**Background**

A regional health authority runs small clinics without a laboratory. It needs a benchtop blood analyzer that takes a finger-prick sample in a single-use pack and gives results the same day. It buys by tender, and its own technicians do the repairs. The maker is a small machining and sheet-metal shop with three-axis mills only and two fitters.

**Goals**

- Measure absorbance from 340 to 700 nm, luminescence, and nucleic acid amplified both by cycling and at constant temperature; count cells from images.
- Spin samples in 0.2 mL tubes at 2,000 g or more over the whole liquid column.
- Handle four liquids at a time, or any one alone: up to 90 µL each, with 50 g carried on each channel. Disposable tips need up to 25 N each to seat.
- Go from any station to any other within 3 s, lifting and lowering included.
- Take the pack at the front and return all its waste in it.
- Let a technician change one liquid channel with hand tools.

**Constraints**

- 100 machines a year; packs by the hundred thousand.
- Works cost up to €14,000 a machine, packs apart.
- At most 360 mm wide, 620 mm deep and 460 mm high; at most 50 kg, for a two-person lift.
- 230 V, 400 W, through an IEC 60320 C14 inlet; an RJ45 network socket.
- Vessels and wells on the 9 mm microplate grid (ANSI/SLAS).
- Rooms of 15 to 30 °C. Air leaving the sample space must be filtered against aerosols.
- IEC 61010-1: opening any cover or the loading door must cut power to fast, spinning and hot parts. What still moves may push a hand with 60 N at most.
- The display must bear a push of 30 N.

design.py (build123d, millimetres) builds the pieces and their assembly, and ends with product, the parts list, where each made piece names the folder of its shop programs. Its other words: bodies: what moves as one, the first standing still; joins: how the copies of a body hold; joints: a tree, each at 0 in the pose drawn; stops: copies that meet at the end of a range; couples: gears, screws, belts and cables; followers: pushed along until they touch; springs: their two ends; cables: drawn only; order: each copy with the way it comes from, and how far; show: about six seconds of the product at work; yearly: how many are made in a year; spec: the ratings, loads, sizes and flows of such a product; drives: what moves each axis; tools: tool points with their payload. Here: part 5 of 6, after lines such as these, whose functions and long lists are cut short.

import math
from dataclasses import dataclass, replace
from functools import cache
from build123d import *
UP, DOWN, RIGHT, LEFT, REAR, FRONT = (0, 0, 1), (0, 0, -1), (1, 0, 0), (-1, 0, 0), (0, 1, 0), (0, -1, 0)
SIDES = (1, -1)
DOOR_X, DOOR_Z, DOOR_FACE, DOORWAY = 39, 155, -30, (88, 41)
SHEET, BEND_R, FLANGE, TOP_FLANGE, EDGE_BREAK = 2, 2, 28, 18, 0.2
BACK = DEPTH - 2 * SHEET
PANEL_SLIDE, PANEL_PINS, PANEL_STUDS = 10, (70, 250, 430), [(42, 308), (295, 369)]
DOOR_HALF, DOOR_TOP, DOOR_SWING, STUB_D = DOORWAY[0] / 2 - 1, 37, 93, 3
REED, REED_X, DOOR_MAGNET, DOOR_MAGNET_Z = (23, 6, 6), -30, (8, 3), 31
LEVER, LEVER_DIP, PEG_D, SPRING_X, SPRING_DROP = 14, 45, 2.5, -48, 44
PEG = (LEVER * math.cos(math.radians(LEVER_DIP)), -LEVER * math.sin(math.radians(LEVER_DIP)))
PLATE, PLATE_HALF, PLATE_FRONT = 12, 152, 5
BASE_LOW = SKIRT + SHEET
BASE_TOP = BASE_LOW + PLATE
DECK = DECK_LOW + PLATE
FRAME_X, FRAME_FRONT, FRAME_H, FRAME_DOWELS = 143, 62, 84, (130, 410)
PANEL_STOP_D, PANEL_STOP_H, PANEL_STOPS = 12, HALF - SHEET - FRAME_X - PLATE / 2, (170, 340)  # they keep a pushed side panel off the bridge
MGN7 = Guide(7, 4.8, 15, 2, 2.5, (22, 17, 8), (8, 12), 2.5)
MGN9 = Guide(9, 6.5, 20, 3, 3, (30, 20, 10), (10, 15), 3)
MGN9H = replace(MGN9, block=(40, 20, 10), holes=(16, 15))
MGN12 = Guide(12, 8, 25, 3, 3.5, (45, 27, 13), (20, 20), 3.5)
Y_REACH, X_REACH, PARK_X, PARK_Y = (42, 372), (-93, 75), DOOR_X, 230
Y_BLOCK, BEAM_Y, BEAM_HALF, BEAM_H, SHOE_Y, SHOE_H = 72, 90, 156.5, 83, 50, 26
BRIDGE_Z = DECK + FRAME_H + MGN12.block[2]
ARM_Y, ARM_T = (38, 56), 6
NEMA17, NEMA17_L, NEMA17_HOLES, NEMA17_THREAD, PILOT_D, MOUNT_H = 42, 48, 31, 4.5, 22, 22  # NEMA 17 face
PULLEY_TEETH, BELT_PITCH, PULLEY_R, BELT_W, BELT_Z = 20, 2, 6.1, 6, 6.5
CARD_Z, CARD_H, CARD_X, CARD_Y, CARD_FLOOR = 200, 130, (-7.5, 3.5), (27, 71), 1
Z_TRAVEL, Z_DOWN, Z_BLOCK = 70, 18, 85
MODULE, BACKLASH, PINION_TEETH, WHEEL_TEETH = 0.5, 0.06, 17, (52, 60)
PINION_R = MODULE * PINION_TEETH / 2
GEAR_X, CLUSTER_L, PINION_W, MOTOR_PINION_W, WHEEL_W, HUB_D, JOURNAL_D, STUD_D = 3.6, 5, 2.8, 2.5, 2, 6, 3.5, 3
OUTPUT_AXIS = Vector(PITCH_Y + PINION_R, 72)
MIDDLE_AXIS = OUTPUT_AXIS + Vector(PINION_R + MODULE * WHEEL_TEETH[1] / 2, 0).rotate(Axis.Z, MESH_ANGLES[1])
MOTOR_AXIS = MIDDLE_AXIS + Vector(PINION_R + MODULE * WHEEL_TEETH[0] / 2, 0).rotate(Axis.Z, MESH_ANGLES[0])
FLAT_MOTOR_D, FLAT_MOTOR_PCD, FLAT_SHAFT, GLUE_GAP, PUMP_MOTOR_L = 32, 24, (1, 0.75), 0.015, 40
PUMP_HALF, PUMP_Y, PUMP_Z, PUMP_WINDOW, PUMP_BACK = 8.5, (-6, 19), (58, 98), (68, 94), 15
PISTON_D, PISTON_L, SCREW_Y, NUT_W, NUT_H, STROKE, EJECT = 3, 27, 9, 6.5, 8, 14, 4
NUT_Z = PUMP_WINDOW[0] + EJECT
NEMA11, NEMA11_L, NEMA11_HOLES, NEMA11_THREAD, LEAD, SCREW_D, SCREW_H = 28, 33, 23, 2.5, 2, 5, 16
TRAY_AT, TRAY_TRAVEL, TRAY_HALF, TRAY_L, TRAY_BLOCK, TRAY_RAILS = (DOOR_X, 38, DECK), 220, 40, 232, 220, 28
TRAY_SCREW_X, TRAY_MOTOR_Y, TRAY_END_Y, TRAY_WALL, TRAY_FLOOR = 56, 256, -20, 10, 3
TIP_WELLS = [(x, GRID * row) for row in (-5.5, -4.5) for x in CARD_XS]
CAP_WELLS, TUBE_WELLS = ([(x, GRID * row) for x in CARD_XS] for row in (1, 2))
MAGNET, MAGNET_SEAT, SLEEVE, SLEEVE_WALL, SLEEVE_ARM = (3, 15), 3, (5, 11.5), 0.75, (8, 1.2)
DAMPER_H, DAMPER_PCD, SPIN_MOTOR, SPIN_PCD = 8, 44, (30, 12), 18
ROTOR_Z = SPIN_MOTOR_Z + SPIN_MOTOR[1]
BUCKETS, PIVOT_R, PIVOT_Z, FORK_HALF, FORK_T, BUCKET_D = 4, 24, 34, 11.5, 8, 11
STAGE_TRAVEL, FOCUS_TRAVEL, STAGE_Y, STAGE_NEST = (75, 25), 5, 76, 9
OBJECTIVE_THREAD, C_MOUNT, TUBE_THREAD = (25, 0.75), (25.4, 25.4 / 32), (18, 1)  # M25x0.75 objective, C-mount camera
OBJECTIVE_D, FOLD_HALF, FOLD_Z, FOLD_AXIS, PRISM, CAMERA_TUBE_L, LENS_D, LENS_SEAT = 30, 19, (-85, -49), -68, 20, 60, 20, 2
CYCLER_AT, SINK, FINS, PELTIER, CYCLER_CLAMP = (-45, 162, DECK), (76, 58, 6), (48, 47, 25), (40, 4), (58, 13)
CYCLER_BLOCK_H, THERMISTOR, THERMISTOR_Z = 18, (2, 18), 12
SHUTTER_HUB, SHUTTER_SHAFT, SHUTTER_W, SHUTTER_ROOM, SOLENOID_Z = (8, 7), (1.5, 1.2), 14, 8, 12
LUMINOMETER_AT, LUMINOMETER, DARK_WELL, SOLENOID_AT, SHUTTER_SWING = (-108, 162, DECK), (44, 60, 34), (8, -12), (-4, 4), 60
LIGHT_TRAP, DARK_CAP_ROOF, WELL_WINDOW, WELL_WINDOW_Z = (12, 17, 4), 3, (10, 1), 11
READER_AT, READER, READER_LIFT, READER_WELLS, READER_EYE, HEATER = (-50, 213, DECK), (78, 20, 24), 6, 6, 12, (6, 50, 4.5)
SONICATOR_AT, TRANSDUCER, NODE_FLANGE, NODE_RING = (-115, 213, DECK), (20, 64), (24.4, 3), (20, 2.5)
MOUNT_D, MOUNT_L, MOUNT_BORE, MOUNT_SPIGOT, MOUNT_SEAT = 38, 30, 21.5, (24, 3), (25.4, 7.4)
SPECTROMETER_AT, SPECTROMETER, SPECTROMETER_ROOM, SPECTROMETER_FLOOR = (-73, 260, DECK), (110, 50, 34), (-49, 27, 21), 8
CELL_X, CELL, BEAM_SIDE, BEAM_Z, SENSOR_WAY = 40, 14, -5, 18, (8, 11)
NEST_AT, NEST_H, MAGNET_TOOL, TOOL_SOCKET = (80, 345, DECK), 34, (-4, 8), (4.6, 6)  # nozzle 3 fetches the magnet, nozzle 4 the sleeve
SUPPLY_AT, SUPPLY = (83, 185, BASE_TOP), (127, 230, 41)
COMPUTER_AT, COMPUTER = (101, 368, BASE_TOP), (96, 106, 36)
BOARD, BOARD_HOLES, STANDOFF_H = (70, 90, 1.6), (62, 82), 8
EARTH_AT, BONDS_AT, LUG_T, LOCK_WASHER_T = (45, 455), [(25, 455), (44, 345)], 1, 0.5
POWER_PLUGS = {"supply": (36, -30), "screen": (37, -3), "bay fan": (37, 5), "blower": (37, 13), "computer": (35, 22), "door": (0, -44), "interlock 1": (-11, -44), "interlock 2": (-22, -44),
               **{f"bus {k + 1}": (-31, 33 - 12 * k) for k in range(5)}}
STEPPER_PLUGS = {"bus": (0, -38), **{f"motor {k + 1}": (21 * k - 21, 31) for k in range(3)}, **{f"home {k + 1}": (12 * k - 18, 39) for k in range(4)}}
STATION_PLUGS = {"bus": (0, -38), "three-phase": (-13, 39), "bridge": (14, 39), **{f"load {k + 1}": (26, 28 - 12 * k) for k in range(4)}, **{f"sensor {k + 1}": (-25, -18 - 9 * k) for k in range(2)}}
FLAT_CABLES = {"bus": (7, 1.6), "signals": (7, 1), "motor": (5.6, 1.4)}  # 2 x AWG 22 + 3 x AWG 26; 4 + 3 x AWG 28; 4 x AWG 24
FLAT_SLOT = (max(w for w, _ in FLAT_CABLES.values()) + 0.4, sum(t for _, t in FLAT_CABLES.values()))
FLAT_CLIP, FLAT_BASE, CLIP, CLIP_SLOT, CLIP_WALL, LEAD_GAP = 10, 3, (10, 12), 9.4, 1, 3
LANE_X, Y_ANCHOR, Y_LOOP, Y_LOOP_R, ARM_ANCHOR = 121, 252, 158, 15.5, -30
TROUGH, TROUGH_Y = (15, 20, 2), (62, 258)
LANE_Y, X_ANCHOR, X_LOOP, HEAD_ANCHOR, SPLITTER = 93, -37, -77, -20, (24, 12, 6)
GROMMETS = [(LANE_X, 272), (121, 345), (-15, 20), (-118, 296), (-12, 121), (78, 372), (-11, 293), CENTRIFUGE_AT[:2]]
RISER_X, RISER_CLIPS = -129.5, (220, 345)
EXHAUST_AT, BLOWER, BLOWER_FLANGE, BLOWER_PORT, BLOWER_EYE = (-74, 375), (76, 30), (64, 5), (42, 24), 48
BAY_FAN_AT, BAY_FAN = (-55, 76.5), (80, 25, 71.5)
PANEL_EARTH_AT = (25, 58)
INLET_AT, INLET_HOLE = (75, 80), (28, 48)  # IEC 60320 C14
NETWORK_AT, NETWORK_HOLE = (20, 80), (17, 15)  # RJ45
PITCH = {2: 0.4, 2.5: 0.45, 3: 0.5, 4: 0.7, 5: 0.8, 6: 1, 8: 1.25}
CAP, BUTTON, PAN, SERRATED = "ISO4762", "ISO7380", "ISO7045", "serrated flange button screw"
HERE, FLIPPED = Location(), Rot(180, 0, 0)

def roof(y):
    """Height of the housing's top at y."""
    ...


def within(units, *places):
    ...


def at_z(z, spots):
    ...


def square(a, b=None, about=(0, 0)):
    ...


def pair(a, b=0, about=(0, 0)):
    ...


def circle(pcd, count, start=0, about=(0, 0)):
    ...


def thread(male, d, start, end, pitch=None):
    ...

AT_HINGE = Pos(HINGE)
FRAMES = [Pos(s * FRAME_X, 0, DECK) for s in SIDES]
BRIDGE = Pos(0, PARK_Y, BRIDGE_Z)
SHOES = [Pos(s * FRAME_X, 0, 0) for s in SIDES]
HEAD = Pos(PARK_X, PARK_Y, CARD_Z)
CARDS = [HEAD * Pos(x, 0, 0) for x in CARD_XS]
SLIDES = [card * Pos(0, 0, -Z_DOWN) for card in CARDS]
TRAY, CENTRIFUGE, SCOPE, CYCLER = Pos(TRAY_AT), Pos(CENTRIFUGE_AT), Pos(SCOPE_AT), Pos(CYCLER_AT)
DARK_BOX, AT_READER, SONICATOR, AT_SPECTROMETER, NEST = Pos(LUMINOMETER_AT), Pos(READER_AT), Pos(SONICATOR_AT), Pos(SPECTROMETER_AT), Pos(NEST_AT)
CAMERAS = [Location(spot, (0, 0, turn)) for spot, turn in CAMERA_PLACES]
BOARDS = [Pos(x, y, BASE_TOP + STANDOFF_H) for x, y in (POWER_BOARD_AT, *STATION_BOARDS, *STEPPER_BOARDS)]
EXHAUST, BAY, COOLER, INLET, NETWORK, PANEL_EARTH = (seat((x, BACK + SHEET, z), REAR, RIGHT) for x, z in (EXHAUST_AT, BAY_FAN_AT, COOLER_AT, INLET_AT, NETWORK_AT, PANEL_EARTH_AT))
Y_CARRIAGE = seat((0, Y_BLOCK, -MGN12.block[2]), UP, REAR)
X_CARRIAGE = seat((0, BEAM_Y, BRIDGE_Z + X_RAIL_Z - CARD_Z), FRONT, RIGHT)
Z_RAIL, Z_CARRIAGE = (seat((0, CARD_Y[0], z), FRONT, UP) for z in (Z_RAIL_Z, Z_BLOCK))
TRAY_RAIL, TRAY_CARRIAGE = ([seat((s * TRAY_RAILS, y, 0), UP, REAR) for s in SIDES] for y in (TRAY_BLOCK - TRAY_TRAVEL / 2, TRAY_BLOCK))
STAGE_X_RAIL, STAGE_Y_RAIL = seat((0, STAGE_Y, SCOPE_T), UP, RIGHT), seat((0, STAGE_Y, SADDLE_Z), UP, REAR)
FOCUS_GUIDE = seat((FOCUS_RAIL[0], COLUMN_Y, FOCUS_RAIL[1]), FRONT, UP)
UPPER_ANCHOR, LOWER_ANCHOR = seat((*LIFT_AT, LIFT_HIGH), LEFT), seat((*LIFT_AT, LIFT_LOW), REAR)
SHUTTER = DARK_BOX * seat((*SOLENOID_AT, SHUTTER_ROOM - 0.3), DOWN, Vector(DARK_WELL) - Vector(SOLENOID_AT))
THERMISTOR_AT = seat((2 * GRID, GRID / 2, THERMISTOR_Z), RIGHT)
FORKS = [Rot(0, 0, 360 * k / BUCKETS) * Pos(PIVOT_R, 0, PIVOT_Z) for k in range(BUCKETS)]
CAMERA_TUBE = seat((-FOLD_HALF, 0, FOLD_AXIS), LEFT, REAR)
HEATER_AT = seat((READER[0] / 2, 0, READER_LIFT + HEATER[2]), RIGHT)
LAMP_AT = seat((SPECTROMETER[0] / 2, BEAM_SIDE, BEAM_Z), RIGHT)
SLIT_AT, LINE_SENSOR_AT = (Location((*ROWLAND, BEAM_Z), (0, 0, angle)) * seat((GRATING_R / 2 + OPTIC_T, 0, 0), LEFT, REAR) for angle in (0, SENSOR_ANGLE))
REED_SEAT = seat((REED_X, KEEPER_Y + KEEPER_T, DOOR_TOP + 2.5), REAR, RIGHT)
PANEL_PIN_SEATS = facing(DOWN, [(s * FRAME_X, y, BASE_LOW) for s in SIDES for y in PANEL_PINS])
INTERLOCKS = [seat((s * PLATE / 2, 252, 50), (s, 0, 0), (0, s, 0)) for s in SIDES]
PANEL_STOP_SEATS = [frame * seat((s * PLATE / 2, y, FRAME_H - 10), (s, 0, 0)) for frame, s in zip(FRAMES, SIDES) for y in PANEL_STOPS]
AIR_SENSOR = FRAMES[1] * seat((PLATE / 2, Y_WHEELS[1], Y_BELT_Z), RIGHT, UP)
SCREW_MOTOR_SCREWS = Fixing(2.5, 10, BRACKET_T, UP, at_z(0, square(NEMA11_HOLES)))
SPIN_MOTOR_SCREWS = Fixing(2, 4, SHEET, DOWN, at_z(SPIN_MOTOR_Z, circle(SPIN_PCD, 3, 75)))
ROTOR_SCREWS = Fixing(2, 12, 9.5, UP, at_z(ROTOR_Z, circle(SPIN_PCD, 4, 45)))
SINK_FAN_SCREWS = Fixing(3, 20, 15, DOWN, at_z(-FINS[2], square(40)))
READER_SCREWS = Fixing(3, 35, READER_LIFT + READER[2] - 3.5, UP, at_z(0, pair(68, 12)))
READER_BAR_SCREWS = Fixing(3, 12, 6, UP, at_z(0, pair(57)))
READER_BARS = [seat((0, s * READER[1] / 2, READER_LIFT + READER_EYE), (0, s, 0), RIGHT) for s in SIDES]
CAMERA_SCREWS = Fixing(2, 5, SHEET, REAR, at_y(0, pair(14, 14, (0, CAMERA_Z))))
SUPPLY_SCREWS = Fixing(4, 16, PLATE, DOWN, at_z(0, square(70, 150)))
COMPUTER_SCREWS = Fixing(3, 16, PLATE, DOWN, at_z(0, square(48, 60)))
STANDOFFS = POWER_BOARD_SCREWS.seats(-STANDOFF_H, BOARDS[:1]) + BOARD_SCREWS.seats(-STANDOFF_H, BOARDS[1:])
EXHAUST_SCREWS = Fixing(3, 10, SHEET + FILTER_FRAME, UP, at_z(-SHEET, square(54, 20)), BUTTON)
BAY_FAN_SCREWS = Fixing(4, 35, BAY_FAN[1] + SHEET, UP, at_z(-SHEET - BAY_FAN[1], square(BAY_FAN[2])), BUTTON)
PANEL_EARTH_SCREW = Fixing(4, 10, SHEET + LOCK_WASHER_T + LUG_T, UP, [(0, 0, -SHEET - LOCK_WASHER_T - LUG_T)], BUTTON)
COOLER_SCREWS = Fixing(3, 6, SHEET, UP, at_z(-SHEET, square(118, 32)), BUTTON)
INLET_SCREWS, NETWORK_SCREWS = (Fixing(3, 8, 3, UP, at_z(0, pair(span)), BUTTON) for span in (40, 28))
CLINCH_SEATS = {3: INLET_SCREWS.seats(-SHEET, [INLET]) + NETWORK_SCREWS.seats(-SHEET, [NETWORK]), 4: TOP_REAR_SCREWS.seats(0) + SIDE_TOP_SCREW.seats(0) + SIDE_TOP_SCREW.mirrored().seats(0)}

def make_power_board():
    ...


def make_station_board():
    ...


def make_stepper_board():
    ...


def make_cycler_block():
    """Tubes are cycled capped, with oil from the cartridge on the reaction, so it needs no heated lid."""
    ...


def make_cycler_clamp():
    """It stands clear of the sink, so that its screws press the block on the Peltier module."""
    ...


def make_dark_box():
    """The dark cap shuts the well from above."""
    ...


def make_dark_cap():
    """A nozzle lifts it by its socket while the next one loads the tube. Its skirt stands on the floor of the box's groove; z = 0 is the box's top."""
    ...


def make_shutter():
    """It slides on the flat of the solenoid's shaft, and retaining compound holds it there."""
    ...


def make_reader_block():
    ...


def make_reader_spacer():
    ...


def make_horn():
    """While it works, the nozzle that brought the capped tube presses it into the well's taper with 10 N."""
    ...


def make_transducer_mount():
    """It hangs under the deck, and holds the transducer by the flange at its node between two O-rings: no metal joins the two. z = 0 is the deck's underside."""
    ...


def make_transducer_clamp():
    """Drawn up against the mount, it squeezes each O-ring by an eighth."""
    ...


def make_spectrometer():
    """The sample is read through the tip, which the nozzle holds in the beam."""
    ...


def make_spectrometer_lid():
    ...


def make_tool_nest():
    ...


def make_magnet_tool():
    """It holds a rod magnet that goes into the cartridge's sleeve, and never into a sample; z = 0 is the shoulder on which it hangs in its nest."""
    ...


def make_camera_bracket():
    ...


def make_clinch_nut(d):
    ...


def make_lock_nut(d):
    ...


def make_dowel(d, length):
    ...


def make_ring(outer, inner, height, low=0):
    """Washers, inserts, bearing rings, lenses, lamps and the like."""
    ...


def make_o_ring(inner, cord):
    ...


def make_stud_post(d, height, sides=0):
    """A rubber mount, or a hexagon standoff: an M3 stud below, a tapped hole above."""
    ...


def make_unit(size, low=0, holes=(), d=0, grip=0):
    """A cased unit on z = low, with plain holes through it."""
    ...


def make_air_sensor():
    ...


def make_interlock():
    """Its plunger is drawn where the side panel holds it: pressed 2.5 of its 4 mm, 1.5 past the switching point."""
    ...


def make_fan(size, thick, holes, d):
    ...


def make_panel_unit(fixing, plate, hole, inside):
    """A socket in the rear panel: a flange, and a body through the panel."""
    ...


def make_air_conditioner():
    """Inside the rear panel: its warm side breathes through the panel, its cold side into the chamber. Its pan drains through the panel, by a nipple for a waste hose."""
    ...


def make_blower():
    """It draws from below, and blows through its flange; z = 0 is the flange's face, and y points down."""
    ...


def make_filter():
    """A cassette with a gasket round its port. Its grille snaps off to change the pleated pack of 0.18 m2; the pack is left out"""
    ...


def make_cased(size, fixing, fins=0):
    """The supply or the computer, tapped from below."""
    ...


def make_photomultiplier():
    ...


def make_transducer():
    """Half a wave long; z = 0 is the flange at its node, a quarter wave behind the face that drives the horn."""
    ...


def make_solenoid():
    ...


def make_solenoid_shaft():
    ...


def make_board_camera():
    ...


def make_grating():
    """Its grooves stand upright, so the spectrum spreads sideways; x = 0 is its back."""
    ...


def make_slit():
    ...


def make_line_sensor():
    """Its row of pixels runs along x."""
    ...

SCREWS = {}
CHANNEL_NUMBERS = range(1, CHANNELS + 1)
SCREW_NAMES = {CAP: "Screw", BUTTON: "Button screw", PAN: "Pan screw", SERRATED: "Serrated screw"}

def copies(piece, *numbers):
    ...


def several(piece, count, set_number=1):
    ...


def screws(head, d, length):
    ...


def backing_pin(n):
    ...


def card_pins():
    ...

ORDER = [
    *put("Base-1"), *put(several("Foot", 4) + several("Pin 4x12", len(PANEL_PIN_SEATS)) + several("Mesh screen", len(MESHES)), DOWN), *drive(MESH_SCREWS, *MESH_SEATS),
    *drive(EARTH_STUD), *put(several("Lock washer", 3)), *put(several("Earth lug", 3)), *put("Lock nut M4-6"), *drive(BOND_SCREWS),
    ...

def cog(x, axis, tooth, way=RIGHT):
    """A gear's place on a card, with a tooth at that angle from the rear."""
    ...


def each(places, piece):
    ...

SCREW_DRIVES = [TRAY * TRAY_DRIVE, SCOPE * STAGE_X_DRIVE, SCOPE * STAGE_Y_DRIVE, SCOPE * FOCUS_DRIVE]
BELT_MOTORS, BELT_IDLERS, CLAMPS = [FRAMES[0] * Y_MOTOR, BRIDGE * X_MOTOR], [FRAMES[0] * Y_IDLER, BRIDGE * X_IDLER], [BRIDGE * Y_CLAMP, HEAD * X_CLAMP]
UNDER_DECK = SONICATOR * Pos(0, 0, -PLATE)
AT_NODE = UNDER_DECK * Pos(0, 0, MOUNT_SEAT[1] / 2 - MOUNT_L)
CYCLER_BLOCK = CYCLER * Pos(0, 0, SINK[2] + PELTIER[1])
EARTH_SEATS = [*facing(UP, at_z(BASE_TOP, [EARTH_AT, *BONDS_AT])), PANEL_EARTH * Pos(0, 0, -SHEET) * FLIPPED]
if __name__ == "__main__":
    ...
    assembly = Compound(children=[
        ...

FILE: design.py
        CYCLER * make_unit((PELTIER[0], *PELTIER), SINK[2]),  # Peltier module-1
        CYCLER_BLOCK * make_cycler_block(),  # Cycler block-1
        CYCLER_BLOCK * THERMISTOR_AT * make_ring(THERMISTOR[0], 0, THERMISTOR[1], -THERMISTOR[1]),  # Thermistor-1
        CYCLER * make_cycler_clamp(),  # Cycler clamp-1
        CYCLER * Pos(0, 0, -FINS[2]) * make_fan(50, SINK_FAN_SCREWS.grip, 40, 3),  # Sink fan-1
        DARK_BOX * make_dark_box(),  # Dark box-1
        DARK_BOX * Pos(*DARK_WELL, -PLATE) * make_photomultiplier(),  # Photomultiplier-1
        DARK_BOX * Pos(*DARK_WELL, LUMINOMETER[2]) * make_dark_cap(),  # Dark cap-1
        DARK_BOX * Pos(*DARK_WELL, WELL_WINDOW_Z) * make_ring(WELL_WINDOW[0], 0, WELL_WINDOW[1]),  # Well window-1
        DARK_BOX * Pos(*SOLENOID_AT, SOLENOID_Z) * FLIPPED * make_solenoid(),  # Solenoid-1
        SHUTTER * make_solenoid_shaft(),  # Solenoid shaft-1
        SHUTTER * make_shutter(),  # Shutter-1
        AT_READER * make_reader_block(),  # Reader block-1
        *each(READER_SCREWS.seats(0, [AT_READER]), make_reader_spacer()),  # Reader spacer
        AT_READER * HEATER_AT * make_ring(HEATER[0], 0, HEATER[1], -HEATER[1]),  # Heater-1
        AT_READER * READER_BARS[0] * make_unit((66, 12, READER_BAR_SCREWS.grip), 0, READER_BAR_SCREWS.spots, 3),  # LED bar-1
        AT_READER * READER_BARS[1] * make_unit((66, 12, READER_BAR_SCREWS.grip), 0, READER_BAR_SCREWS.spots, 3),  # Photodiode bar-1
        UNDER_DECK * make_transducer_mount(),  # Transducer mount-1
        UNDER_DECK * make_transducer_clamp(),  # Transducer clamp-1
        AT_NODE * make_transducer(),  # Transducer-1
        *each([AT_NODE * Pos(0, 0, s * (MOUNT_SEAT[1] + NODE_FLANGE[1]) / 4) for s in SIDES], make_o_ring(*NODE_RING)),  # Transducer ring
        AT_NODE * Pos(0, 0, TRANSDUCER[1] / 2) * make_horn(),  # Horn-1
        AT_SPECTROMETER * make_spectrometer(),  # Spectrometer-1
        AT_SPECTROMETER * make_spectrometer_lid(),  # Spectrometer lid-1
        AT_SPECTROMETER * Pos(SPECTROMETER_ROOM[0], BEAM_SIDE, SPECTROMETER_FLOOR) * make_grating(),  # Grating-1
        AT_SPECTROMETER * SLIT_AT * make_slit(),  # Slit-1
        AT_SPECTROMETER * LINE_SENSOR_AT * make_line_sensor(),  # Line sensor-1
        AT_SPECTROMETER * LAMP_AT * make_ring(8, 0, 10, -6),  # Spectrometer lamp-1
        NEST * make_tool_nest(),  # Tool nest-1
        NEST * Pos(0, 0, NEST_H) * make_magnet_tool(),  # Magnet tool-1
        NEST * Pos(0, 0, NEST_H + MAGNET_TOOL[0] + MAGNET_SEAT) * FLIPPED * make_dowel(*MAGNET),  # Magnet-1
        *each(CAMERAS, make_camera_bracket()),  # Camera bracket
        *each(CAMERAS, make_board_camera()),  # Camera
        AIR_SENSOR * make_air_sensor(),  # Air sensor-1
        *each([frame * switch for frame, switch in zip(FRAMES, INTERLOCKS)], make_interlock()),  # Interlock
        *each(PANEL_STOP_SEATS, make_ring(PANEL_STOP_D, 0, PANEL_STOP_H)),  # Panel stop
        Pos(SUPPLY_AT) * make_cased(SUPPLY, SUPPLY_SCREWS),  # Power supply-1
        Pos(COMPUTER_AT) * make_cased(COMPUTER, COMPUTER_SCREWS, 11),  # Computer-1
        *each(within(EARTH_SEATS, Pos(0, 0, LOCK_WASHER_T)), make_ring(9, 4.3, LUG_T)),  # Earth lug
        *each(EARTH_SEATS, make_ring(8, 4.3, LOCK_WASHER_T)),  # Lock washer
        *each(within(CLINCH_SEATS[3], FLIPPED), make_clinch_nut(3)),  # Clinch nut M3
        *each(within(CLINCH_SEATS[4], FLIPPED), make_clinch_nut(4)),  # Clinch nut M4
        *each(within(BAY_FAN_SCREWS.seats(0, [BAY]) + PANEL_EARTH_SCREW.seats(0, [PANEL_EARTH]), FLIPPED) + [EARTH_SEATS[0] * Pos(0, 0, LOCK_WASHER_T + LUG_T)], make_lock_nut(4)),  # Lock nut M4
        *each(STANDOFFS, make_stud_post(5.5, STANDOFF_H, 6)),  # Standoff
        BOARDS[0] * make_power_board(),  # Power board-1
        *each(BOARDS[1:3], make_station_board()),  # Station board
        *each(BOARDS[3:], make_stepper_board()),  # Stepper board
        EXHAUST * Pos(0, 0, -SHEET) * make_blower(),  # Exhaust blower-1
        BAY * Pos(0, 0, -SHEET) * make_fan(*BAY_FAN, 4),  # Bay fan-1
        EXHAUST * make_filter(),  # Filter-1
        COOLER * make_air_conditioner(),  # Air conditioner-1
        INLET * make_panel_unit(INLET_SCREWS, (48, 54), INLET_HOLE, 36),  # Mains inlet-1
        NETWORK * make_panel_unit(NETWORK_SCREWS, (36, 20), NETWORK_HOLE, 28),  # Network socket-1
        *screws(CAP, 2, 4),  # Screw M2x4
        *screws(CAP, 2, 5),  # Screw M2x5
        *screws(CAP, 2, 6),  # Screw M2x6
        *screws(CAP, 2, 12),  # Screw M2x12
        *screws(CAP, 2.5, 10),  # Screw M2.5x10
        *screws(CAP, 3, 6),  # Screw M3x6
        *screws(CAP, 3, 8),  # Screw M3x8
        *screws(CAP, 3, 10),  # Screw M3x10
        *screws(CAP, 3, 12),  # Screw M3x12
        *screws(CAP, 3, 16),  # Screw M3x16
        *screws(CAP, 3, 18),  # Screw M3x18
        *screws(CAP, 3, 20),  # Screw M3x20
        *screws(CAP, 3, 35),  # Screw M3x35
        *screws(CAP, 3, 40),  # Screw M3x40
        *screws(CAP, 4, 12),  # Screw M4x12
        *screws(CAP, 4, 16),  # Screw M4x16
        *screws(CAP, 4, 20),  # Screw M4x20
        *screws(CAP, 5, 16),  # Screw M5x16
        *screws(CAP, 5, 25),  # Screw M5x25
        *screws(CAP, 6, 25),  # Screw M6x25
        *screws(PAN, 2, 3),  # Pan screw M2x3
        *screws(PAN, 2, 4),  # Pan screw M2x4
        *screws(BUTTON, 3, 6),  # Button screw M3x6
        *screws(BUTTON, 3, 8),  # Button screw M3x8
        *screws(BUTTON, 3, 10),  # Button screw M3x10
        *screws(BUTTON, 4, 8),  # Button screw M4x8
        *screws(BUTTON, 4, 10),  # Button screw M4x10
        *screws(BUTTON, 4, 12),  # Button screw M4x12
        *screws(BUTTON, 4, 35),  # Button screw M4x35
        *screws(SERRATED, 4, 8),  # Serrated screw M4x8
    ])


# ---------------------------------------------------------------- the product

ALUMINIUM, STEEL, STAINLESS, BRASS, BRONZE, ACETAL = "aluminium 6061-T6", "steel DC01", "stainless steel 303", "brass C360", "phosphor bronze", "acetal (POM)"
BLACK, CHARCOAL, GREY, SILVER, DARK = "#2b2e2d paint", "#393a37 paint", "#565855 paint", "#8c8e8b paint", "black anodised aluminium"
FREE_CUTTING, NICKEL = "free-cutting steel 11SMnPb30", "nickel"
MADE = [
    ("PA12", BLACK, ["Front panel", "Door"]), ("PA12", SILVER, ["Bezel"]), ("PA12", "#303030 plastic", ["Door keeper", "Tray nose", "Lead guide", "Lead clamp"]),
    (ALUMINIUM, CHARCOAL, ["Post right", "Post left"]), (ALUMINIUM, GREY, ["Rail right", "Rail left"]),
    (STEEL, CHARCOAL, ["Side right", "Side left", "Rear panel"]), (STEEL, GREY, ["Top cover"]),
    (STEEL, "zinc steel", ["Screen strap", "Camera bracket", "Spin plate", "Guard lid", "Head cap", "Transducer clamp"]), (STEEL, BLACK, ["Spectrometer lid"]),
    (ALUMINIUM, "aluminium", ["Base", "Deck", "Shoe", "Beam", "Belt arm", "Motor mount", "Belt clamp", "Head plate", "Card frame", "Pump body",
                              "Motor bracket", "End block", "Hold-down left", "Hold-down right", "Transducer mount", "Cycler block", "Reader block", "Tool nest", "Magnet tool"]),
    (ALUMINIUM, DARK, ["Tray", "Saddle", "Stage table", "Objective carrier", "Fold block", "Camera tube", "Lamp arm", "Dark box", "Dark cap", "Shutter", "Spectrometer"]),
    ("mild steel S235", NICKEL, ["Gantry frame", "Scope plate"]), ("mild steel S235", "blackened steel", ["Column"]),
    (FREE_CUTTING, NICKEL, ["Guard"]), (FREE_CUTTING, "blackened steel", ["Leg"]),
    ("aluminium 7075-T6", "aluminium", ["Rotor", "Bucket"]), ("aluminium 6063-T6", "aluminium", ["Heat sink", "Cable trough"]),
    (STAINLESS, "stainless steel", ["Idler sleeve", "Motor pinion", "Pinion", "Piston", "Nozzle"]), ("stainless steel 304", "stainless steel", ["Stripper", "Belt shoe"]),
    (BRASS, "brass", ["First wheel", "Second wheel", "Rack"]), (BRONZE, "bronze", ["Gear stud", "Plunger nut"]),
    (ACETAL, "white plastic", ["Tray rest"]), ("PP", "white plastic", ["Cartridge", "Sleeve"]), ("phenolic laminate", "#7a4a22 plastic", ["Cycler clamp", "Reader spacer"]),
    ("acrylic", "clear", ["Cuvette"]), ("titanium grade 2", "stainless steel", ["Horn"]), ("foam", "black rubber", ["Door seal", "Screen pad", "Deck seal", "Vent mat"]),
    ("stainless steel 304", "stainless steel", ["Door spring", "Lift spring"]),
    ("FR4", "green plastic", ["Pipette board", "Power board", "Station board", "Stepper board"]),
]


def bought(name, finish, grams, material="steel", threads=()):
    return {"bought": name, "finish": finish, "material": material, "grams": grams, **({"threads": list(threads)} if threads else {})}


def down_holes(d, spots, depth, way=DOWN):
    return [thread(False, d, spot, Vector(spot) + Vector(way) * depth) for spot in spots]


def block_threads(guide):
    return down_holes(guide.screw, at_z(guide.block[2], square(*guide.holes)), guide.thread)


def on_axis(male, d, start, end, pitch=None):
    return [thread(male, d, (0, 0, start), (0, 0, end), pitch)]


GUIDE_12, GUIDE_9H, GUIDE_9, GUIDE_7 = "linear guide MGN12H", "linear guide MGN9H", "linear guide MGN9C", "linear guide MGN7C"
GANTRY_MOTOR = "NEMA 17 stepper motor 24 V 1.2 A 0.4 N m with encoder"
FLAT_MOTOR = "flat brushless motor 32 mm 24 V 6 W 8 mN m with Hall sensors and encoder"
PUMP_MOTOR = "16 mm coreless DC motor 24 V 5 W 5.4 mN m with encoder, 6.6:1 planetary gearhead and M4x0.7 spindle"
SCREW_MOTOR = "NEMA 11 stepper motor 24 V 0.7 A with encoder, Tr5x2 lead screw and anti-backlash nut"
SPIN_DRIVE = "8-pole outer-rotor brushless motor 30x12 24 V 15 W 12000 rpm with Hall sensors"
FILTER_TIP = "short pipette tip 100 uL with aerosol filter"
SOLENOID = "bistable rotary solenoid 16 mm 24 V 2 W"
STUD_POST = lambda height: on_axis(True, 3, 0, -6) + on_axis(False, 3, height, height - 5.5)

PIECES = {name: {"folder": name.lower().replace(" ", "_").replace("-", "_"), "material": material, "finish": finish} for material, finish, names in MADE for name in names}
PIECES["Camera tube"]["threads"] = on_axis(True, TUBE_THREAD[0], -2, -6, TUBE_THREAD[1]) + on_axis(True, C_MOUNT[0], CAMERA_TUBE_L + 1.5, CAMERA_TUBE_L + 4.5, C_MOUNT[1])
PIECES["Fold block"]["threads"] = [thread(False, TUBE_THREAD[0], CAMERA_TUBE.position, (CAMERA_TUBE * Pos(0, 0, -6)).position, TUBE_THREAD[1])]
PIECES |= {f"{SCREW_NAMES[head]} M{d}x{length}": {"bought": f"{head} M{d}x{length}"} for head, d, length in SCREWS}
PIECES |= {name: {"bought": standard} for name, standard in {
    "Set screw M3x4": "ISO4026 M3x4", "Set screw M3x5": "ISO4026 M3x5", "Washer M3": "ISO7089 M3", "Insert M3x4": "INSERT M3x4", "Insert M3x5": "INSERT M3x5", "O-ring": "ORING 3x1",
    "Grip ring": "ORING 6x1", "Transducer ring": "ORING 20x2.5",
    "Magnet": "MAGNET 3x15", "Door magnet": "MAGNET 8x3",
    "Pin 2x8": "ISO2338 2x8", "Pin 2x12": "ISO2338 2x12", "Pin 3x12": "ISO2338 3x12", "Pin 4x12": "ISO2338 4x12", "Pin 4x20": "ISO2338 4x20",
    "Clinch nut M3": "CLINCH M3", "Clinch nut M4": "CLINCH M4", "Lock nut M4": "ISO10511 M4",
    "Bearing outer ring": "BEARING 623", "Bearing inner ring": "BEARING 623"}.items()}
PIECES |= {
    "Touchscreen": bought("10.1 inch touchscreen module 12 V 6 W", "#22272a plastic", 480, "glass"),
    "Foot": bought("rubber machine foot 30x22 with M6 stud", "black rubber", 28, "rubber", on_axis(True, 6, BASE_LOW, BASE_LOW + 10)),
    "Grommet": bought("cable bushing 14x12 with collar and split foam insert", "black plastic", 1.5, "PA6"), "Panel stop": bought("self-adhesive rubber buffer 12x9", "black rubber", 1.2, "rubber"),
    "Flat clip": bought("flat cable clamp 10x10 for M3, sprung latch, grips 1 to 4 mm", "white plastic", 0.5, "PA6"), "Lead clip": bought("self-adhesive cable clip 12x10", "white plastic", 0.4, "PA6"),
    "Bus splitter": bought("self-adhesive five-pole five-way cable splitter 24 V 6 A", "black plastic", 3, "PA6"),

    "Serrated screw M4x8": bought(f"{SERRATED} M4x8", "zinc steel", 1.4, threads=on_axis(True, 4, 0, -8)),
    "Panel stud": bought("headed weld stud 6x10", "steel", 3), "Mesh screen": bought("stainless wire screen for a 60 mm fan, 1 mm mesh", "stainless steel", 8, "stainless steel 304"),
    "Upper anchor": bought("grooved pin with neck DIN 1469 2x10", "steel", 0.2), "Lower anchor": bought("grooved pin with neck DIN 1469 2x18", "steel", 0.4),
    "Y rail": bought(GUIDE_12, "steel", 245), "X rail": bought(GUIDE_12, "steel", 140), "Block 12": bought(GUIDE_12, "steel", 54, threads=block_threads(MGN12)),
    "Tray rail": bought(GUIDE_9H, "steel", 99), "Tray block": bought(GUIDE_9H, "steel", 26, threads=block_threads(MGN9H)),
    "Stage rail": bought(GUIDE_9, "steel", 40), "Short rail": bought(GUIDE_9, "steel", 21), "Block 9": bought(GUIDE_9, "steel", 16, threads=block_threads(MGN9)),
    "Z rail": bought(GUIDE_7, "steel", 20), "Z block": bought(GUIDE_7, "steel", 10, threads=block_threads(MGN7)),
    "Bumper": bought("urethane bumper 8x9.5 with steel insert for M3", "black rubber", 1, "TPU"), "Z buffer": bought("urethane buffer sleeve 9x7 for a 3 mm pin, 90 Shore A", "black rubber", 0.5, "TPU"),
    "Gantry motor": bought(GANTRY_MOTOR, "blackened steel", 350, threads=down_holes(3, at_z(0, square(NEMA17_HOLES)), NEMA17_THREAD)), "Gantry shaft": bought(GANTRY_MOTOR, "steel", 6),
    "Pulley": bought("GT2 pulley 20 teeth bore 5", "aluminium", 6, "aluminium", [thread(False, 3, (8, 0, 14), (2.5, 0, 14))]),
    "Idler": bought("GT2 idler 20 teeth bore 5 with ball bearings", "aluminium", 5, "aluminium"),
    "Y belt": bought("open-ended GT2 timing belt 6 wide, cut to 809", "black rubber", 7, "rubber"), "X belt": bought("open-ended GT2 timing belt 6 wide, cut to 593", "black rubber", 5, "rubber"),
    "Home sensor": bought("reflective optical sensor 5 V 20 mA", "black plastic", 3, "PC"),
    "Flat motor": bought(FLAT_MOTOR, "blackened steel", 18, threads=down_holes(2, at_z(0, circle(FLAT_MOTOR_PCD, 3)), 2.8)), "Flat motor rotor": bought(FLAT_MOTOR, "steel", 14),
    "Pump motor": bought(PUMP_MOTOR, "steel", 44, threads=down_holes(2, at_z(0, pair(11)), 3, UP)), "Pump screw": bought(PUMP_MOTOR, "steel", 4, threads=on_axis(True, 4, 0, 25)),
    "Screw motor": bought(SCREW_MOTOR, "blackened steel", 110, threads=SCREW_MOTOR_SCREWS.threads(NEMA11_THREAD)), "Lead nut": bought(SCREW_MOTOR, "brass", 7, "brass"),
    "Tray screw": bought(SCREW_MOTOR, "steel", 45), "Stage x screw": bought(SCREW_MOTOR, "steel", 19), "Stage y screw": bought(SCREW_MOTOR, "steel", 12), "Focus screw": bought(SCREW_MOTOR, "steel", 9),
    "Ball plunger": bought("spring ball plunger M4x9 3 N", "stainless steel", 1, threads=on_axis(True, 4, 0, 1.6 - TRAY_WALL)),
    "Tip": {**bought(FILTER_TIP, "clear", 0.2, "PP"), "prop": True}, "Tip filter": {**bought(FILTER_TIP, "white plastic", 0.01, "HDPE"), "prop": True},
    "Tube": {**bought("reaction tube 0.2 mL", "clear", 0.2, "PP"), "prop": True},
    "Tube cap": {**bought("plug cap for a 0.2 mL tube, with pipette socket and pierceable foil floor", "white plastic", 0.1, "PP"), "prop": True},
    "Foil": bought("pierceable heat-seal foil 66x27, aluminium on PP", "aluminium", 0.2, "PP"), "Coverslip": bought("cover glass 18x18 No. 1.5", "clear", 0.14, "glass"),
    "Damper": bought("rubber mount 8x8 with M3 stud and M3 insert", "black rubber", 2, "rubber", STUD_POST(DAMPER_H)),
    "Standoff": bought("hexagon standoff M3x8 male-female", "brass", 2, "brass", STUD_POST(STANDOFF_H)),
    "Spin motor": bought(SPIN_DRIVE, "blackened steel", 22, threads=down_holes(2, [(x, y, 0) for x, y, _ in SPIN_MOTOR_SCREWS.spots], 3, UP)),
    "Spin motor bell": bought(SPIN_DRIVE, "steel", 18, threads=down_holes(2, [(x, y, SPIN_MOTOR[1]) for x, y, _ in ROTOR_SCREWS.spots], 3.2)),
    "Objective": bought("microscope objective 20x, M25x0.75, 60 mm parfocal", "chrome", 160, "brass", on_axis(True, OBJECTIVE_THREAD[0], 0, -5, OBJECTIVE_THREAD[1])),
    "Mirror": bought("multi-band dichroic mirror in a 20 mm cube", "clear", 20, "glass"), "Emission filter": bought("multi-band emission filter 20x3", "clear", 3, "glass"),
    "Tube lens": bought("achromatic lens 20 mm, focal length 70", "clear", 4, "glass"), "Scope lamp": bought("white LED illuminator 16 mm 24 V 1 W", "aluminium", 4, "aluminium"),
    "Epi lamp": bought("three-colour LED illuminator 16 mm 5 V 1 W with collimator, excitation filter and serial driver", "aluminium", 6, "aluminium"),
    "Scope camera": bought("C-mount CMOS camera 5 V 2 W USB", "blackened steel", 60, "aluminium", on_axis(False, C_MOUNT[0], 0, 6, C_MOUNT[1])),
    "Peltier module": bought("Peltier module 40x40 24 V 70 W with thermal fuse", "white plastic", 26, "ceramic"), "Thermistor": bought("thermistor probe 2x18 NTC 10 k", "stainless steel", 0.4),
    "Sink fan": bought("fan 50x15 24 V 1.5 W", "black plastic", 25, "PBT-GF30"),
    "Exhaust blower": bought("radial blower 76x30 with outlet flange 12 V 4.5 W, 150 Pa, 6 L/s", "black plastic", 95, "PBT-GF30", down_holes(3, [(x, y, 0) for x, y, _ in EXHAUST_SCREWS.spots], BLOWER_FLANGE[1])),
    "Bay fan": bought("fan 80x25 12 V 2 W", "black plastic", 85, "PBT-GF30"), "Filter": bought("HEPA H13 filter cassette 108x120x32", "#303030 plastic", 110, "PP"),
    "Photomultiplier": bought("photon counting photomultiplier module 5 V 0.3 W with gate input", "blackened steel", 80, "aluminium"), "Well window": bought("glass window 10x1", "clear", 0.2, "glass"),
    "Solenoid": bought(SOLENOID, "steel", 24, threads=down_holes(2, at_z(0, pair(0, 11)), 3)), "Solenoid shaft": bought(SOLENOID, "steel", 1.1),
    "Heater": bought("cartridge heater 6x50 24 V 30 W with thermistor and thermal fuse", "stainless steel", 9),
    "LED bar": bought("six-channel LED bar with excitation filter 24 V 1 W", "black plastic", 8, "PC"), "Photodiode bar": bought("six-channel photodiode bar with emission filter 5 V", "black plastic", 8, "PC"),
    "Transducer": bought("ultrasonic transducer 40 kHz 24 V 20 W with nodal flange and driver", "aluminium", 95, "aluminium", on_axis(False, 6, TRANSDUCER[1] / 2, TRANSDUCER[1] / 2 - 9)),
    "Grating": bought("concave diffraction grating 22x20, radius 70, 400 lines a mm", "chrome", 7, "glass"), "Slit": bought("mounted optical slit 0.1x2 in a 7 mm ring", "blackened steel", 0.6),
    "Line sensor": bought("CMOS line sensor module 5 V, row 12.8 long, with order-sorting filter", "black plastic", 1, "PC"), "Spectrometer lamp": bought("broadband LED lamp 8 mm 24 V 0.5 W", "aluminium", 2, "aluminium"),
    "Camera": bought("board camera with lens and LED 5 V 1 W USB", "black plastic", 14, "PC", CAMERA_SCREWS.threads(4)),
    "Air sensor": bought("air temperature sensor NTC 10 k", "black plastic", 3, "PA6"), "Interlock": bought("cover interlock plunger switch 24 V 1 A, 4 mm travel", "black plastic", 3, "PA6"),
    "Door switch": bought("self-adhesive reed switch 24 V 0.5 A", "black plastic", 2, "PA6"),
    "Power supply": bought("enclosed power supply 230 V to 24 V 500 W with fan and terminal cover", "zinc steel", 1300, threads=SUPPLY_SCREWS.threads(6)),
    "Computer": bought("fanless embedded computer 24 V 25 W", "blackened steel", 520, "aluminium", COMPUTER_SCREWS.threads(6)),
    "Earth lug": bought("earth ring terminal M4", "brass", 0.4, "brass"), "Lock washer": bought("toothed lock washer DIN 6798 M4", "zinc steel", 0.1),
    "Air conditioner": bought("thermoelectric air conditioner 24 V 60 W with fans, thermal cut-out and condensate pan", "blackened steel", 520, "aluminium", COOLER_SCREWS.threads(6)),
    "Mains inlet": bought("IEC C14 inlet 250 V 6 A with switch, fuses and filter", "black plastic", 75, "PA6"), "Network socket": bought("RJ45 panel coupler", "black plastic", 12, "PA6"),
}


def place_of(location):
    return [round(v, 4) for v in location.position]


def hinge(name, on, moves, at, axis, **more):
    return {"name": name, "type": "hinge", "on": on, "moves": moves, "at": place_of(at), "axis": [round(v, 4) for v in axis], **more}


def slide(name, on, moves, at, axis, ends):
    return {"name": name, "type": "slide", "on": on, "moves": moves, "at": place_of(at), "axis": list(axis), "range": list(ends)}


JOINTS = [
    slide("gantry y", "frame", "bridge", BRIDGE * SHOES[0] * Y_CARRIAGE, REAR, [y - PARK_Y for y in Y_REACH]),
    slide("gantry x", "bridge", "head", HEAD * X_CARRIAGE, RIGHT, [x - PARK_X for x in X_REACH]),
    hinge("y pulley", "frame", "y pulley", BELT_MOTORS[0], RIGHT), hinge("y idler", "frame", "y idler", BELT_IDLERS[0], RIGHT),
    hinge("x pulley", "bridge", "x pulley", BELT_MOTORS[1], REAR), hinge("x idler", "bridge", "x idler", BELT_IDLERS[1], REAR),
    slide("tray", "frame", "tray", TRAY * TRAY_CARRIAGE[0], FRONT, (0, TRAY_TRAVEL)),
    hinge("door", "frame", "door", AT_HINGE, RIGHT, range=[0, DOOR_SWING]),
    hinge("centrifuge", "frame", "rotor", CENTRIFUGE * Pos(0, 0, ROTOR_Z), UP),
    *[hinge(f"bucket {k}", "rotor", f"bucket {k}", CENTRIFUGE * fork, -Plane(fork).y_dir, range=[0, 90], holds_by="load") for k, fork in enumerate(FORKS, 1)],
    slide("stage x", "frame", "saddle", SCOPE * STAGE_X_RAIL, LEFT, (-STAGE_TRAVEL[0] / 2, STAGE_TRAVEL[0] / 2)),
    slide("stage y", "saddle", "table", SCOPE * STAGE_Y_RAIL, FRONT, (-STAGE_TRAVEL[1] / 2, STAGE_TRAVEL[1] / 2)),
    slide("focus", "frame", "carrier", SCOPE * FOCUS_GUIDE, UP, (-FOCUS_TRAVEL / 2, FOCUS_TRAVEL / 2)),
    hinge("shutter", "frame", "shutter", SHUTTER, DOWN, range=[0, SHUTTER_SWING]),
]
STOPS = [
    *[{"joint": "gantry y", "at": y - PARK_Y, "between": ["Block 12-1", f"Bumper-{k}"]} for y, k in zip(Y_REACH, (2, 1))],
    *[{"joint": "gantry x", "at": x - PARK_X, "between": ["Block 12-3", f"Bumper-{k}"]} for x, k in zip(X_REACH, (6, 5))],
    {"joint": "tray", "at": 0, "between": ["Tray block-1", "Bumper-7"]}, {"joint": "tray", "at": TRAY_TRAVEL, "between": ["Tray block-1", "Bumper-8"]},
    {"joint": "door", "at": 0, "between": ["Door-1", "Door seal-1"]}, {"joint": "door", "at": DOOR_SWING, "between": ["Door-1", "Front panel-1"]},
    *[{"joint": "stage x", "at": -s * STAGE_TRAVEL[0] / 2, "between": ["Block 9-1", f"Bumper-{k}"]} for s, k in zip(SIDES, (11, 12))],
    *[{"joint": "stage y", "at": -s * STAGE_TRAVEL[1] / 2, "between": ["Block 9-2", f"Bumper-{k}"]} for s, k in zip(SIDES, (13, 14))],
    *[{"joint": "focus", "at": s * FOCUS_TRAVEL / 2, "between": ["Objective carrier-1", f"Pin 4x20-{k}"]} for s, k in zip(SIDES, (5, 6))],
]
BELT_RATIO = 360 / (PULLEY_TEETH * BELT_PITCH)
COUPLES = [
    {"follows": "y pulley", "drive": "gantry y", "ratio": -BELT_RATIO, "between": ["Pulley-1", "Belt clamp-1"]},
    {"follows": "y idler", "drive": "y pulley", "between": ["Idler-1", "Pulley-1"], "belt": "Y belt-1"},
    {"follows": "x pulley", "drive": "gantry x", "ratio": BELT_RATIO, "between": ["Pulley-2", "Belt clamp-2"]},
    {"follows": "x idler", "drive": "x pulley", "between": ["Idler-2", "Pulley-2"], "belt": "X belt-1"},
]
DRIVES = [
    {"joint": "gantry y", "by": ["Gantry motor-1", "Gantry shaft-1"], "rated": 40, "peak": 60, "speed": 300},
    {"joint": "gantry x", "by": ["Gantry motor-2", "Gantry shaft-2"], "rated": 40, "peak": 60, "speed": 300},
    {"joint": "centrifuge", "by": ["Spin motor-1", "Spin motor bell-1"], "rated": 0.012, "peak": 0.03, "speed": 60000},
    {"joint": "shutter", "by": ["Solenoid-1", "Solenoid shaft-1"], "rated": 0.003, "peak": 0.005, "speed": 600},
]
for k, (name, on, screw, speed) in enumerate([("tray", "frame", "Tray screw-1", 40), ("stage x", "frame", "Stage x screw-1", 10), ("stage y", "saddle", "Stage y screw-1", 10), ("focus", "frame", "Focus screw-1", 1)], 1):
    JOINTS.append(hinge(f"{name} screw", on, f"{name} screw", SCREW_DRIVES[k - 1], Plane(SCREW_DRIVES[k - 1]).z_dir))
    COUPLES.append({"follows": f"{name} screw", "drive": name, "ratio": -360 / LEAD, "between": [screw, f"Lead nut-{k}"], "unit": True})
    DRIVES.append({"joint": name, "by": [f"Screw motor-{k}", screw], "rated": 30, "peak": 50, "speed": speed})

JOINS = [
    *[[insert, "Front panel-1", "press"] for insert in several("Insert M3x4", 2)], *[[insert, "Bezel-1", "press"] for insert in several("Insert M3x5", 4)],
    *[[part, "Deck-1", "press"] for part in several("Pin 4x20", 4) + several("Grommet", len(GROMMETS))],
    *[[pin, "Rotor-1", "press"] for pin in several("Pin 2x8", 2 * BUCKETS)], *[[pin, "Column-1", "press"] for pin in copies("Pin 4x20", 5, 6)],
    *[[f"Screen pad-{k}", f"Screen strap-{k}", "glue"] for k in (1, 2)], *[[stop, f"Gantry frame-{k}", "glue"] for k in (1, 2) for stop in several("Panel stop", 2, k)],
    ["Door seal-1", "Door keeper-1", "glue"], ["Bearing outer ring-1", "End block-1", "press"], ["Bearing inner ring-1", "Tray screw-1", "glue"],
    *[[nut, "Rear panel-1", "press"] for nut in several("Clinch nut M3", 4) + several("Clinch nut M4", 4)], *[[clip, "Rear panel-1", "glue"] for clip in several("Lead clip", 2)],
    *[[stud, f"Side {hand}-1", "weld"] for k, hand in ((1, "right"), (2, "left")) for stud in several("Panel stud", len(PANEL_STUDS), k)],
    ["Vent mat-1", "Side right-1", "glue"], ["Vent mat-2", "Side left-1", "glue"], *[[seal, "Deck-1", "glue"] for seal in several("Deck seal", 2)],
    *[[pin, "Base-1", "press"] for pin in several("Pin 4x12", len(PANEL_PIN_SEATS))],
    ["Door magnet-1", "Door-1", "glue"], ["Door switch-1", "Door keeper-1", "glue"], ["Bus splitter-1", "Head cap-1", "glue"], *[[pin, "Head plate-1", "press"] for pin in card_pins()],
    ["Thermistor-1", "Cycler block-1", "glue"], ["Well window-1", "Dark box-1", "glue"], ["Shutter-1", "Solenoid shaft-1", "glue"], ["Dark cap-1", "Dark box-1", "rests"],
    ["Mirror-1", "Fold block-1", "glue"], ["Epi lamp-1", "Fold block-1", "glue"], ["Emission filter-1", "Camera tube-1", "glue"], ["Tube lens-1", "Camera tube-1", "glue"], ["Scope lamp-1", "Lamp arm-1", "glue"],
    *[[part, "Spectrometer-1", "glue"] for part in ("Grating-1", "Slit-1", "Line sensor-1", "Spectrometer lamp-1")],
    ["Magnet-1", "Magnet tool-1", "glue"], ["Magnet tool-1", "Tool nest-1", "rests"], ["Cartridge-1", "Tray-1", "rests"],
    *[[part, "Cartridge-1", "snap"] for part in ["Cuvette-1", "Sleeve-1", *several("Tip", len(TIP_WELLS)), *several("Tube", len(TUBE_WELLS) + 1), *several("Tube cap", len(CAP_WELLS))]],
    ["Tube cap-5", "Tube-5", "press"], ["Foil-1", "Cartridge-1", "weld"], ["Coverslip-1", "Cuvette-1", "glue"],
]
SPRINGS = [{"copy": "Door spring-1", "from": ["frame", place_of(AT_HINGE * Pos(SPRING_X, PEG[0], -SPRING_DROP))], "to": ["door", place_of(AT_HINGE * Pos(SPRING_X, *PEG))]}]

for n, card, at in zip(CHANNEL_NUMBERS, CARDS, SLIDES):
    JOINTS += [
        slide(f"nozzle {n}", "head", f"slide {n}", at * Z_CARRIAGE, UP, (Z_DOWN - Z_TRAVEL, Z_DOWN)),
        hinge(f"output gear {n}", "head", f"output gear {n}", card * cog(GEAR_X, OUTPUT_AXIS, 0), RIGHT),
        hinge(f"middle gear {n}", "head", f"middle gear {n}", card * cog(GEAR_X, MIDDLE_AXIS, 0), RIGHT),
        hinge(f"motor {n}", "head", f"motor {n}", card * cog(GEAR_X, MOTOR_AXIS, 0), RIGHT),
        slide(f"plunger {n}", f"slide {n}", f"plunger {n}", at * Pos(0, 0, NUT_Z), UP, (-EJECT, STROKE)),
        hinge(f"pump screw {n}", f"slide {n}", f"pump screw {n}", at * Pos(0, SCREW_Y, PUMP_Z[1]), UP)]
    STOPS += [
        {"joint": f"nozzle {n}", "at": Z_DOWN, "between": [f"Z block-{n}", f"Z buffer-{n}"]},
        {"joint": f"nozzle {n}", "at": Z_DOWN - Z_TRAVEL, "between": [f"Z block-{n}", f"Pin 2x12-{n}"]},
        *[{"joint": f"plunger {n}", "at": end, "between": [f"Plunger nut-{n}", f"Pump body-{n}"]} for end in (-EJECT, STROKE)]]
    COUPLES += [
        {"follows": f"output gear {n}", "drive": f"nozzle {n}", "ratio": -math.degrees(1 / PINION_R), "between": [f"Pinion-{2 * n}", f"Rack-{n}"]},
        {"follows": f"middle gear {n}", "drive": f"output gear {n}", "ratio": -WHEEL_TEETH[1] / PINION_TEETH, "between": [f"Pinion-{2 * n - 1}", f"Second wheel-{n}"]},
        {"follows": f"motor {n}", "drive": f"middle gear {n}", "ratio": -WHEEL_TEETH[0] / PINION_TEETH, "between": [f"Motor pinion-{n}", f"First wheel-{n}"]},
        {"follows": f"pump screw {n}", "drive": f"plunger {n}", "ratio": -360 / PITCH[4], "between": [f"Pump screw-{n}", f"Plunger nut-{n}"]}]
    DRIVES += [
        {"joint": f"nozzle {n}", "by": [f"Flat motor-{n}", f"Flat motor rotor-{n}"], "rated": 16, "peak": 36, "speed": 100},
        {"joint": f"plunger {n}", "by": [f"Pump motor-{n}", f"Pump screw-{n}"], "rated": 60, "peak": 120, "speed": 15}]
    JOINS += [
        *[[part, f"Card frame-{n}", "press"] for part in [f"Pin 2x12-{n}", f"Pin 3x12-{n}", *several("Gear stud", 2, n), backing_pin(n), f"Upper anchor-{n}"]],
        [f"Motor pinion-{n}", f"Flat motor rotor-{n}", "glue"], [f"First wheel-{n}", f"Pinion-{2 * n - 1}", "press"], [f"Second wheel-{n}", f"Pinion-{2 * n}", "press"],
        [f"Piston-{n}", f"Plunger nut-{n}", "press"], [f"Lower anchor-{n}", f"Pump body-{n}", "press"],
        [f"Z buffer-{n}", f"Pin 3x12-{n}", "press"], [f"Lead clamp-{n}", f"Pump motor-{n}", "glue"]]
    SPRINGS.append({"copy": f"Lift spring-{n}", "from": [f"slide {n}", place_of(at * LOWER_ANCHOR)], "to": ["head", place_of(card * UPPER_ANCHOR)]})


# ---------------------------------------------------------------- cables

def cable(d, finish, *route):
    """A cable through its corners, each rounded. A name among them is the body that carries the corners after it, a number the radius of the next corner."""
    body, radius, stops = "frame", None, []
    for item in route:
        if isinstance(item, str):
            body = item
        elif isinstance(item, (int, float)):
            radius = item
        else:
            stops.append((body, Vector(item), radius or 3.2 * d))
            radius = None
    ways = [(b[1] - a[1]).normalized() for a, b in zip(stops, stops[1:])]
    through = [(*stops[0][:2], ways[0])]
    for (body, corner, radius), before, after in zip(stops[1:], ways, ways[1:]):
        back = radius * math.tan(math.radians(before.get_angle(after) / 2))
        through += [(body, corner - before * back, before), (body, corner + after * back, after)]
    through.append((*stops[-1][:2], ways[-1]))
    return {"d": d, "finish": finish, "through": [[body, [round(v, 2) for v in spot], [round(v, 3) for v in way]] for body, spot, way in through]}


def twin(d, *route, finishes=None):
    """Two leads side by side, one on each side of the route."""
    corners = [Vector(item) for item in route if not isinstance(item, str)]
    ends = {tuple(corners[0]): corners[1] - corners[0], tuple(corners[-1]): corners[-1] - corners[-2]}

    def aside(spot, side):
        shift, way = Vector(1, 1, 1) * side * d / math.sqrt(8), ends.get(tuple(spot))
        return spot + (shift - way * shift.dot(way) / way.dot(way) if way else shift)

    return [cable(d, finish, *[item if isinstance(item, str) else aside(Vector(item), side) for item in route]) for side, finish in zip(SIDES, finishes or (RED, JACKET))]


def on(unit, *spots):
    return [(unit * Pos(spot)).position for spot in spots]


def plug(board, name, level, along=0):
    """Up from a board's socket to the level at which the cable crosses the bay."""
    spot = (BOARDS[board] * Pos(*(POWER_PLUGS, STATION_PLUGS, STEPPER_PLUGS)[(board + 1) // 2][name], BOARD[2] + PLUG_H) * Pos(along, 0)).position
    return [spot, (spot.X, spot.Y, level)]


def bushing(number, place, low, high):
    """Up through one of the six places in a deck bushing."""
    x, y = circle(6.6, 6, 0, GROMMETS[number - 1])[place]
    return [(x, y, low), (x, y, high)]


def computer(socket, level):
    x, y = COMPUTER_AT[0] - 36 + 8 * socket, COMPUTER_AT[1] - 42
    return [(x, y, BASE_TOP + COMPUTER[2]), (x, y, level)]


def layer(name):
    """A flat cable's thickness, and the height of its middle in the stack."""
    thick = [t for _, t in FLAT_CABLES.values()]
    k = list(FLAT_CABLES).index(name)
    return thick[k], sum(thick[:k]) + thick[k] / 2


def to_bridge(start, name, x=LANE_X):
    """Through the deck and its clamp, round the rolling loop in the trough, and up the belt arm through the clamp there."""
    rise = layer(name)[1]
    y, arm = GROMMETS[0][1] + rise - FLAT_SLOT[1] / 2, PARK_Y + ARM_Y[0] - FLAT_BASE - FLAT_SLOT[1] + rise
    low, r = DECK + TROUGH[2] + FLAT_BASE + rise, Y_LOOP_R - rise
    return [*start, (x, y, start[-1][2]), (x, y, low), r, (x, Y_LOOP + rise, low), "bridge", r, (x, Y_LOOP + rise, low + 2 * r), (x, arm, low + 2 * r), (x, arm, BRIDGE_Z + 26 + rise)]


def along_beam(name, on_beam, x=LANE_X):
    """On over the X motor to the beam's top edge."""
    rise = layer(name)[1]
    return on(BRIDGE, (x, 15 + rise, 26 + rise), (x, 15 + rise, on_beam), (x, LANE_Y, on_beam))


def riser(side, top):
    """Along the deck and up the rear panel, through its clips and the groove in the beam."""
    return [(RISER_X + 2 * side, 320, LEDGE), (RISER_X + 2 * side, PANEL, LEDGE), (RISER_X + 2 * side, PANEL, top)]


PLUG_H = 7
POWER, STATION_1, STATION_2, STEPPER_1, STEPPER_2 = range(len(BOARDS))
JACKET, RIBBON, RED, BROWN, BLUE, EARTH = "black rubber", "#b9b9b4 plastic", "#b02a20 plastic", "#6b4226 plastic", "#2456a6 plastic", "#7fa82c plastic"
LEDGE, TERMINALS, PANEL = DECK + 12, BASE_TOP + SUPPLY[2], BACK - CLIP_WALL - LEAD_GAP / 2
ON_FRAME = FRAME_X - PLATE / 2 - 0.7  # the Y home sensor's lead lies on the gantry frame's face, behind the belt clamp's way
BUS_T, SIGNALS_T, MOTOR_T = (t for _, t in FLAT_CABLES.values())
HOME_ON_BEAM, BUS_ON_BEAM, BUS_ON_HEAD = BEAM_H + FLAT_BASE + SIGNALS_T / 2, BEAM_H + FLAT_BASE + SIGNALS_T + BUS_T / 2, CARD_H + SHEET + FLAT_BASE + BUS_T / 2

# Supply rails
#   230 V, 2 A: C14 inlet with switch and fuses -> power supply. Its earth goes alone on a stud with its own nut; the supply and the rear panel are each bonded to a screw of their own.
#   24 V, 21 A: power supply -> power board, where all fuses plug in. F1 (4 A) feeds the computer and the screen's 12 V converter, F2 (2 A) all logic and the interlock chain, F3 (15 A) the drives.
#     Each of the five bus cables holds 24 V for drives, ground, the RS-485 pair, and 24 V for logic. That stays on, so no board loses its encoder counts or temperatures at an open door.
#     Bus 4 has a sixth wire, from the interlock chain: when it goes dead, the centrifuge's driver sleeps and a relay shorts the motor.
#   24 V switched: relays K1 and K2 in series -> buses 1 to 4 (stations, gantry, pipettes), fused at 4 or 6.3 A each. The door's reed switch and both cover interlocks feed their coils.
#     The same chain first charges the buses' 1 mF through 68 ohm (0.35 A, 0.3 s), and the board's controller then closes the relays across 3 V at most.
#     It reads the chain and the voltage behind each contact at every opening, and closes neither relay again if a contact has stuck.
#     Bus 5 (4 A) stays on, for the tray runs with the door open; its slow screws push with 50 N at most. The analyzer has no stop button: the interlocks and the mains switch cut its drives.
#   12 V, 1 A: power board -> touchscreen.
#   12 V switched, 1 A: a second converter behind K1 and K2, started once both have closed -> exhaust blower, and the bay fan, which blows inward.
#   5 V, 2 A: a converter on each board, fed by the logic wire -> its logic, encoders, sensors.
# Drivers and inputs, each reached by its own cable below; a motor's cable holds its encoder or Hall leads too, but gantry X has a second one for its encoder
#   Stepper board 1, three A4988 (2 A): gantry Y, gantry X (1.2 A), focus (0.7 A); home sensors of Y and X.
#   Stepper board 2, three A4988: stage X, stage Y, tray (0.7 A); stage home sensor, both tray sensors.
#   Pipette boards, each with a 3 A plug and a 1.5 A fuse: DRV8313 (2.5 A) for the flat motor (0.6 A peak), a relay that shorts this motor when the bus is dead, DRV8871 for the pump motor (limited to 0.5 A).
#   Station board 1: DRV8874 (0.2 ohm, limited to 3 A) for the Peltier module (2.9 A, 1.7 W in the bridge); fused switches for heater, sink fan, LED bar, spectrometer lamp;
#     the thermistors of cycler and heater, line sensor. Its brushless driver is spare.
#   Station board 2: DRV8313 for the centrifuge (1.6 A peak), a relay that shorts this motor when the interlock chain opens, DRV8874 for the shutter; fused switches for transducer, air conditioner, scope lamp;
#     air sensor, epi lamp with its choice of colour.
#   Computer: RS-485 by way of the power board; screen, three cameras, network.
CABLES = [
    # mains, earth and 24 V
    *[cable(2.5, finish, (x, 442, 92), (x, y, 92), (side, y, 92), (side, 285, 92), (side, 285, TERMINALS)) for finish, x, y, side in ((BROWN, 70, 416, 137), (BLUE, 80, 422, 143))],
    cable(2.5, EARTH, (25, BONDS_AT[0][1] + 4.5, BASE_TOP + 1.5), (25, BACK - 1.5, BASE_TOP + 1.5), (25, BACK - 1.5, PANEL_EARTH_AT[1] - 4.5)),
    cable(2.5, EARTH, (75, 442, 66), (75, 430, 66), (45, 430, BASE_TOP + 1.5), (45, EARTH_AT[1] - 4.5, BASE_TOP + 1.5)),
    cable(2.5, EARTH, (44, BONDS_AT[1][1] - 4.5, BASE_TOP + 1.5), (44, 330, BASE_TOP + 1.5), (44, 312, 50), (44, 300, 50)),
    *[cable(3.5, finish, (40 + 9 * k, 70, 62), (40 + 9 * k, 32.5 - 5 * k, 62), (24, 32.5 - 5 * k, 49), (13.5, 32.5 - 5 * k, 49)) for k, finish in enumerate((RED, JACKET))],
    # from the power board
    cable(4, JACKET, *plug(POWER, "computer", 96), (52, 120, 96), *computer(0, 96)[::-1]),
    *[cable(4, JACKET, *plug(POWER, f"bus {k}", level), *way, *plug(board, "bus", level)[::-1]) for k, board, level, way in
      ((1, STATION_1, 68, []), (2, STEPPER_1, 72, [(-66, 120, 72), (-66, 200, 72)]), (4, STATION_2, 70, []), (5, STEPPER_2, 66, [(-72, 110, 66), (-72, 215, 66)]))],
    *twin(1.2, *plug(POWER, "screen", 100), *bushing(3, 3, 100, roof(20) - 9)),
    *twin(1, *plug(POWER, "bay fan", 102), (54, 110, 102), (54, 410, 102), (0, 463, 102), (-15, 463, 102)),
    *twin(0.8, *plug(POWER, "blower", 110), (3, 228, 110), *bushing(4, 1, 110, LEDGE), *riser(1, EXHAUST_AT[1]), (EXHAUST_AT[0] - BLOWER_FLANGE[0] / 2, PANEL, EXHAUST_AT[1])),
    cable(2, JACKET, *plug(POWER, "interlock 1", 106), (-33, 60, 106), *bushing(2, 0, 106, 155), (152, 345, 155), (152, 300, 184), (152, 262, 184)),
    cable(2, JACKET, *plug(POWER, "interlock 2", 104), (-139, 100, 104), (-139, 260, 104), *bushing(4, 3, 104, 158), (-152, 296, 158), (-152, 280, 184), (-152, 262, 184)),
    *twin(0.8, *plug(POWER, "door", 112), *bushing(3, 4, 112, DOOR_Z + 22), (-16.65, -17, DOOR_Z + 22), *on(AT_HINGE * REED_SEAT, (-REED[0] / 2, 0, REED[2] / 2))),
    cable(BUS_T, RIBBON, *to_bridge(plug(POWER, "bus 3", 84), "bus"), *along_beam("bus", BUS_ON_BEAM), 10, *on(BRIDGE, (X_LOOP, LANE_Y, BUS_ON_BEAM)),
          "head", 10, (X_LOOP, PARK_Y + LANE_Y, CARD_Z + BUS_ON_HEAD), *on(HEAD, (-SPLITTER[0] / 2, LANE_Y, BUS_ON_HEAD))),
    # from the computer
    cable(3, JACKET, *computer(4, 104), (58, 230, 104), *bushing(3, 0, 104, roof(20) - 9)),
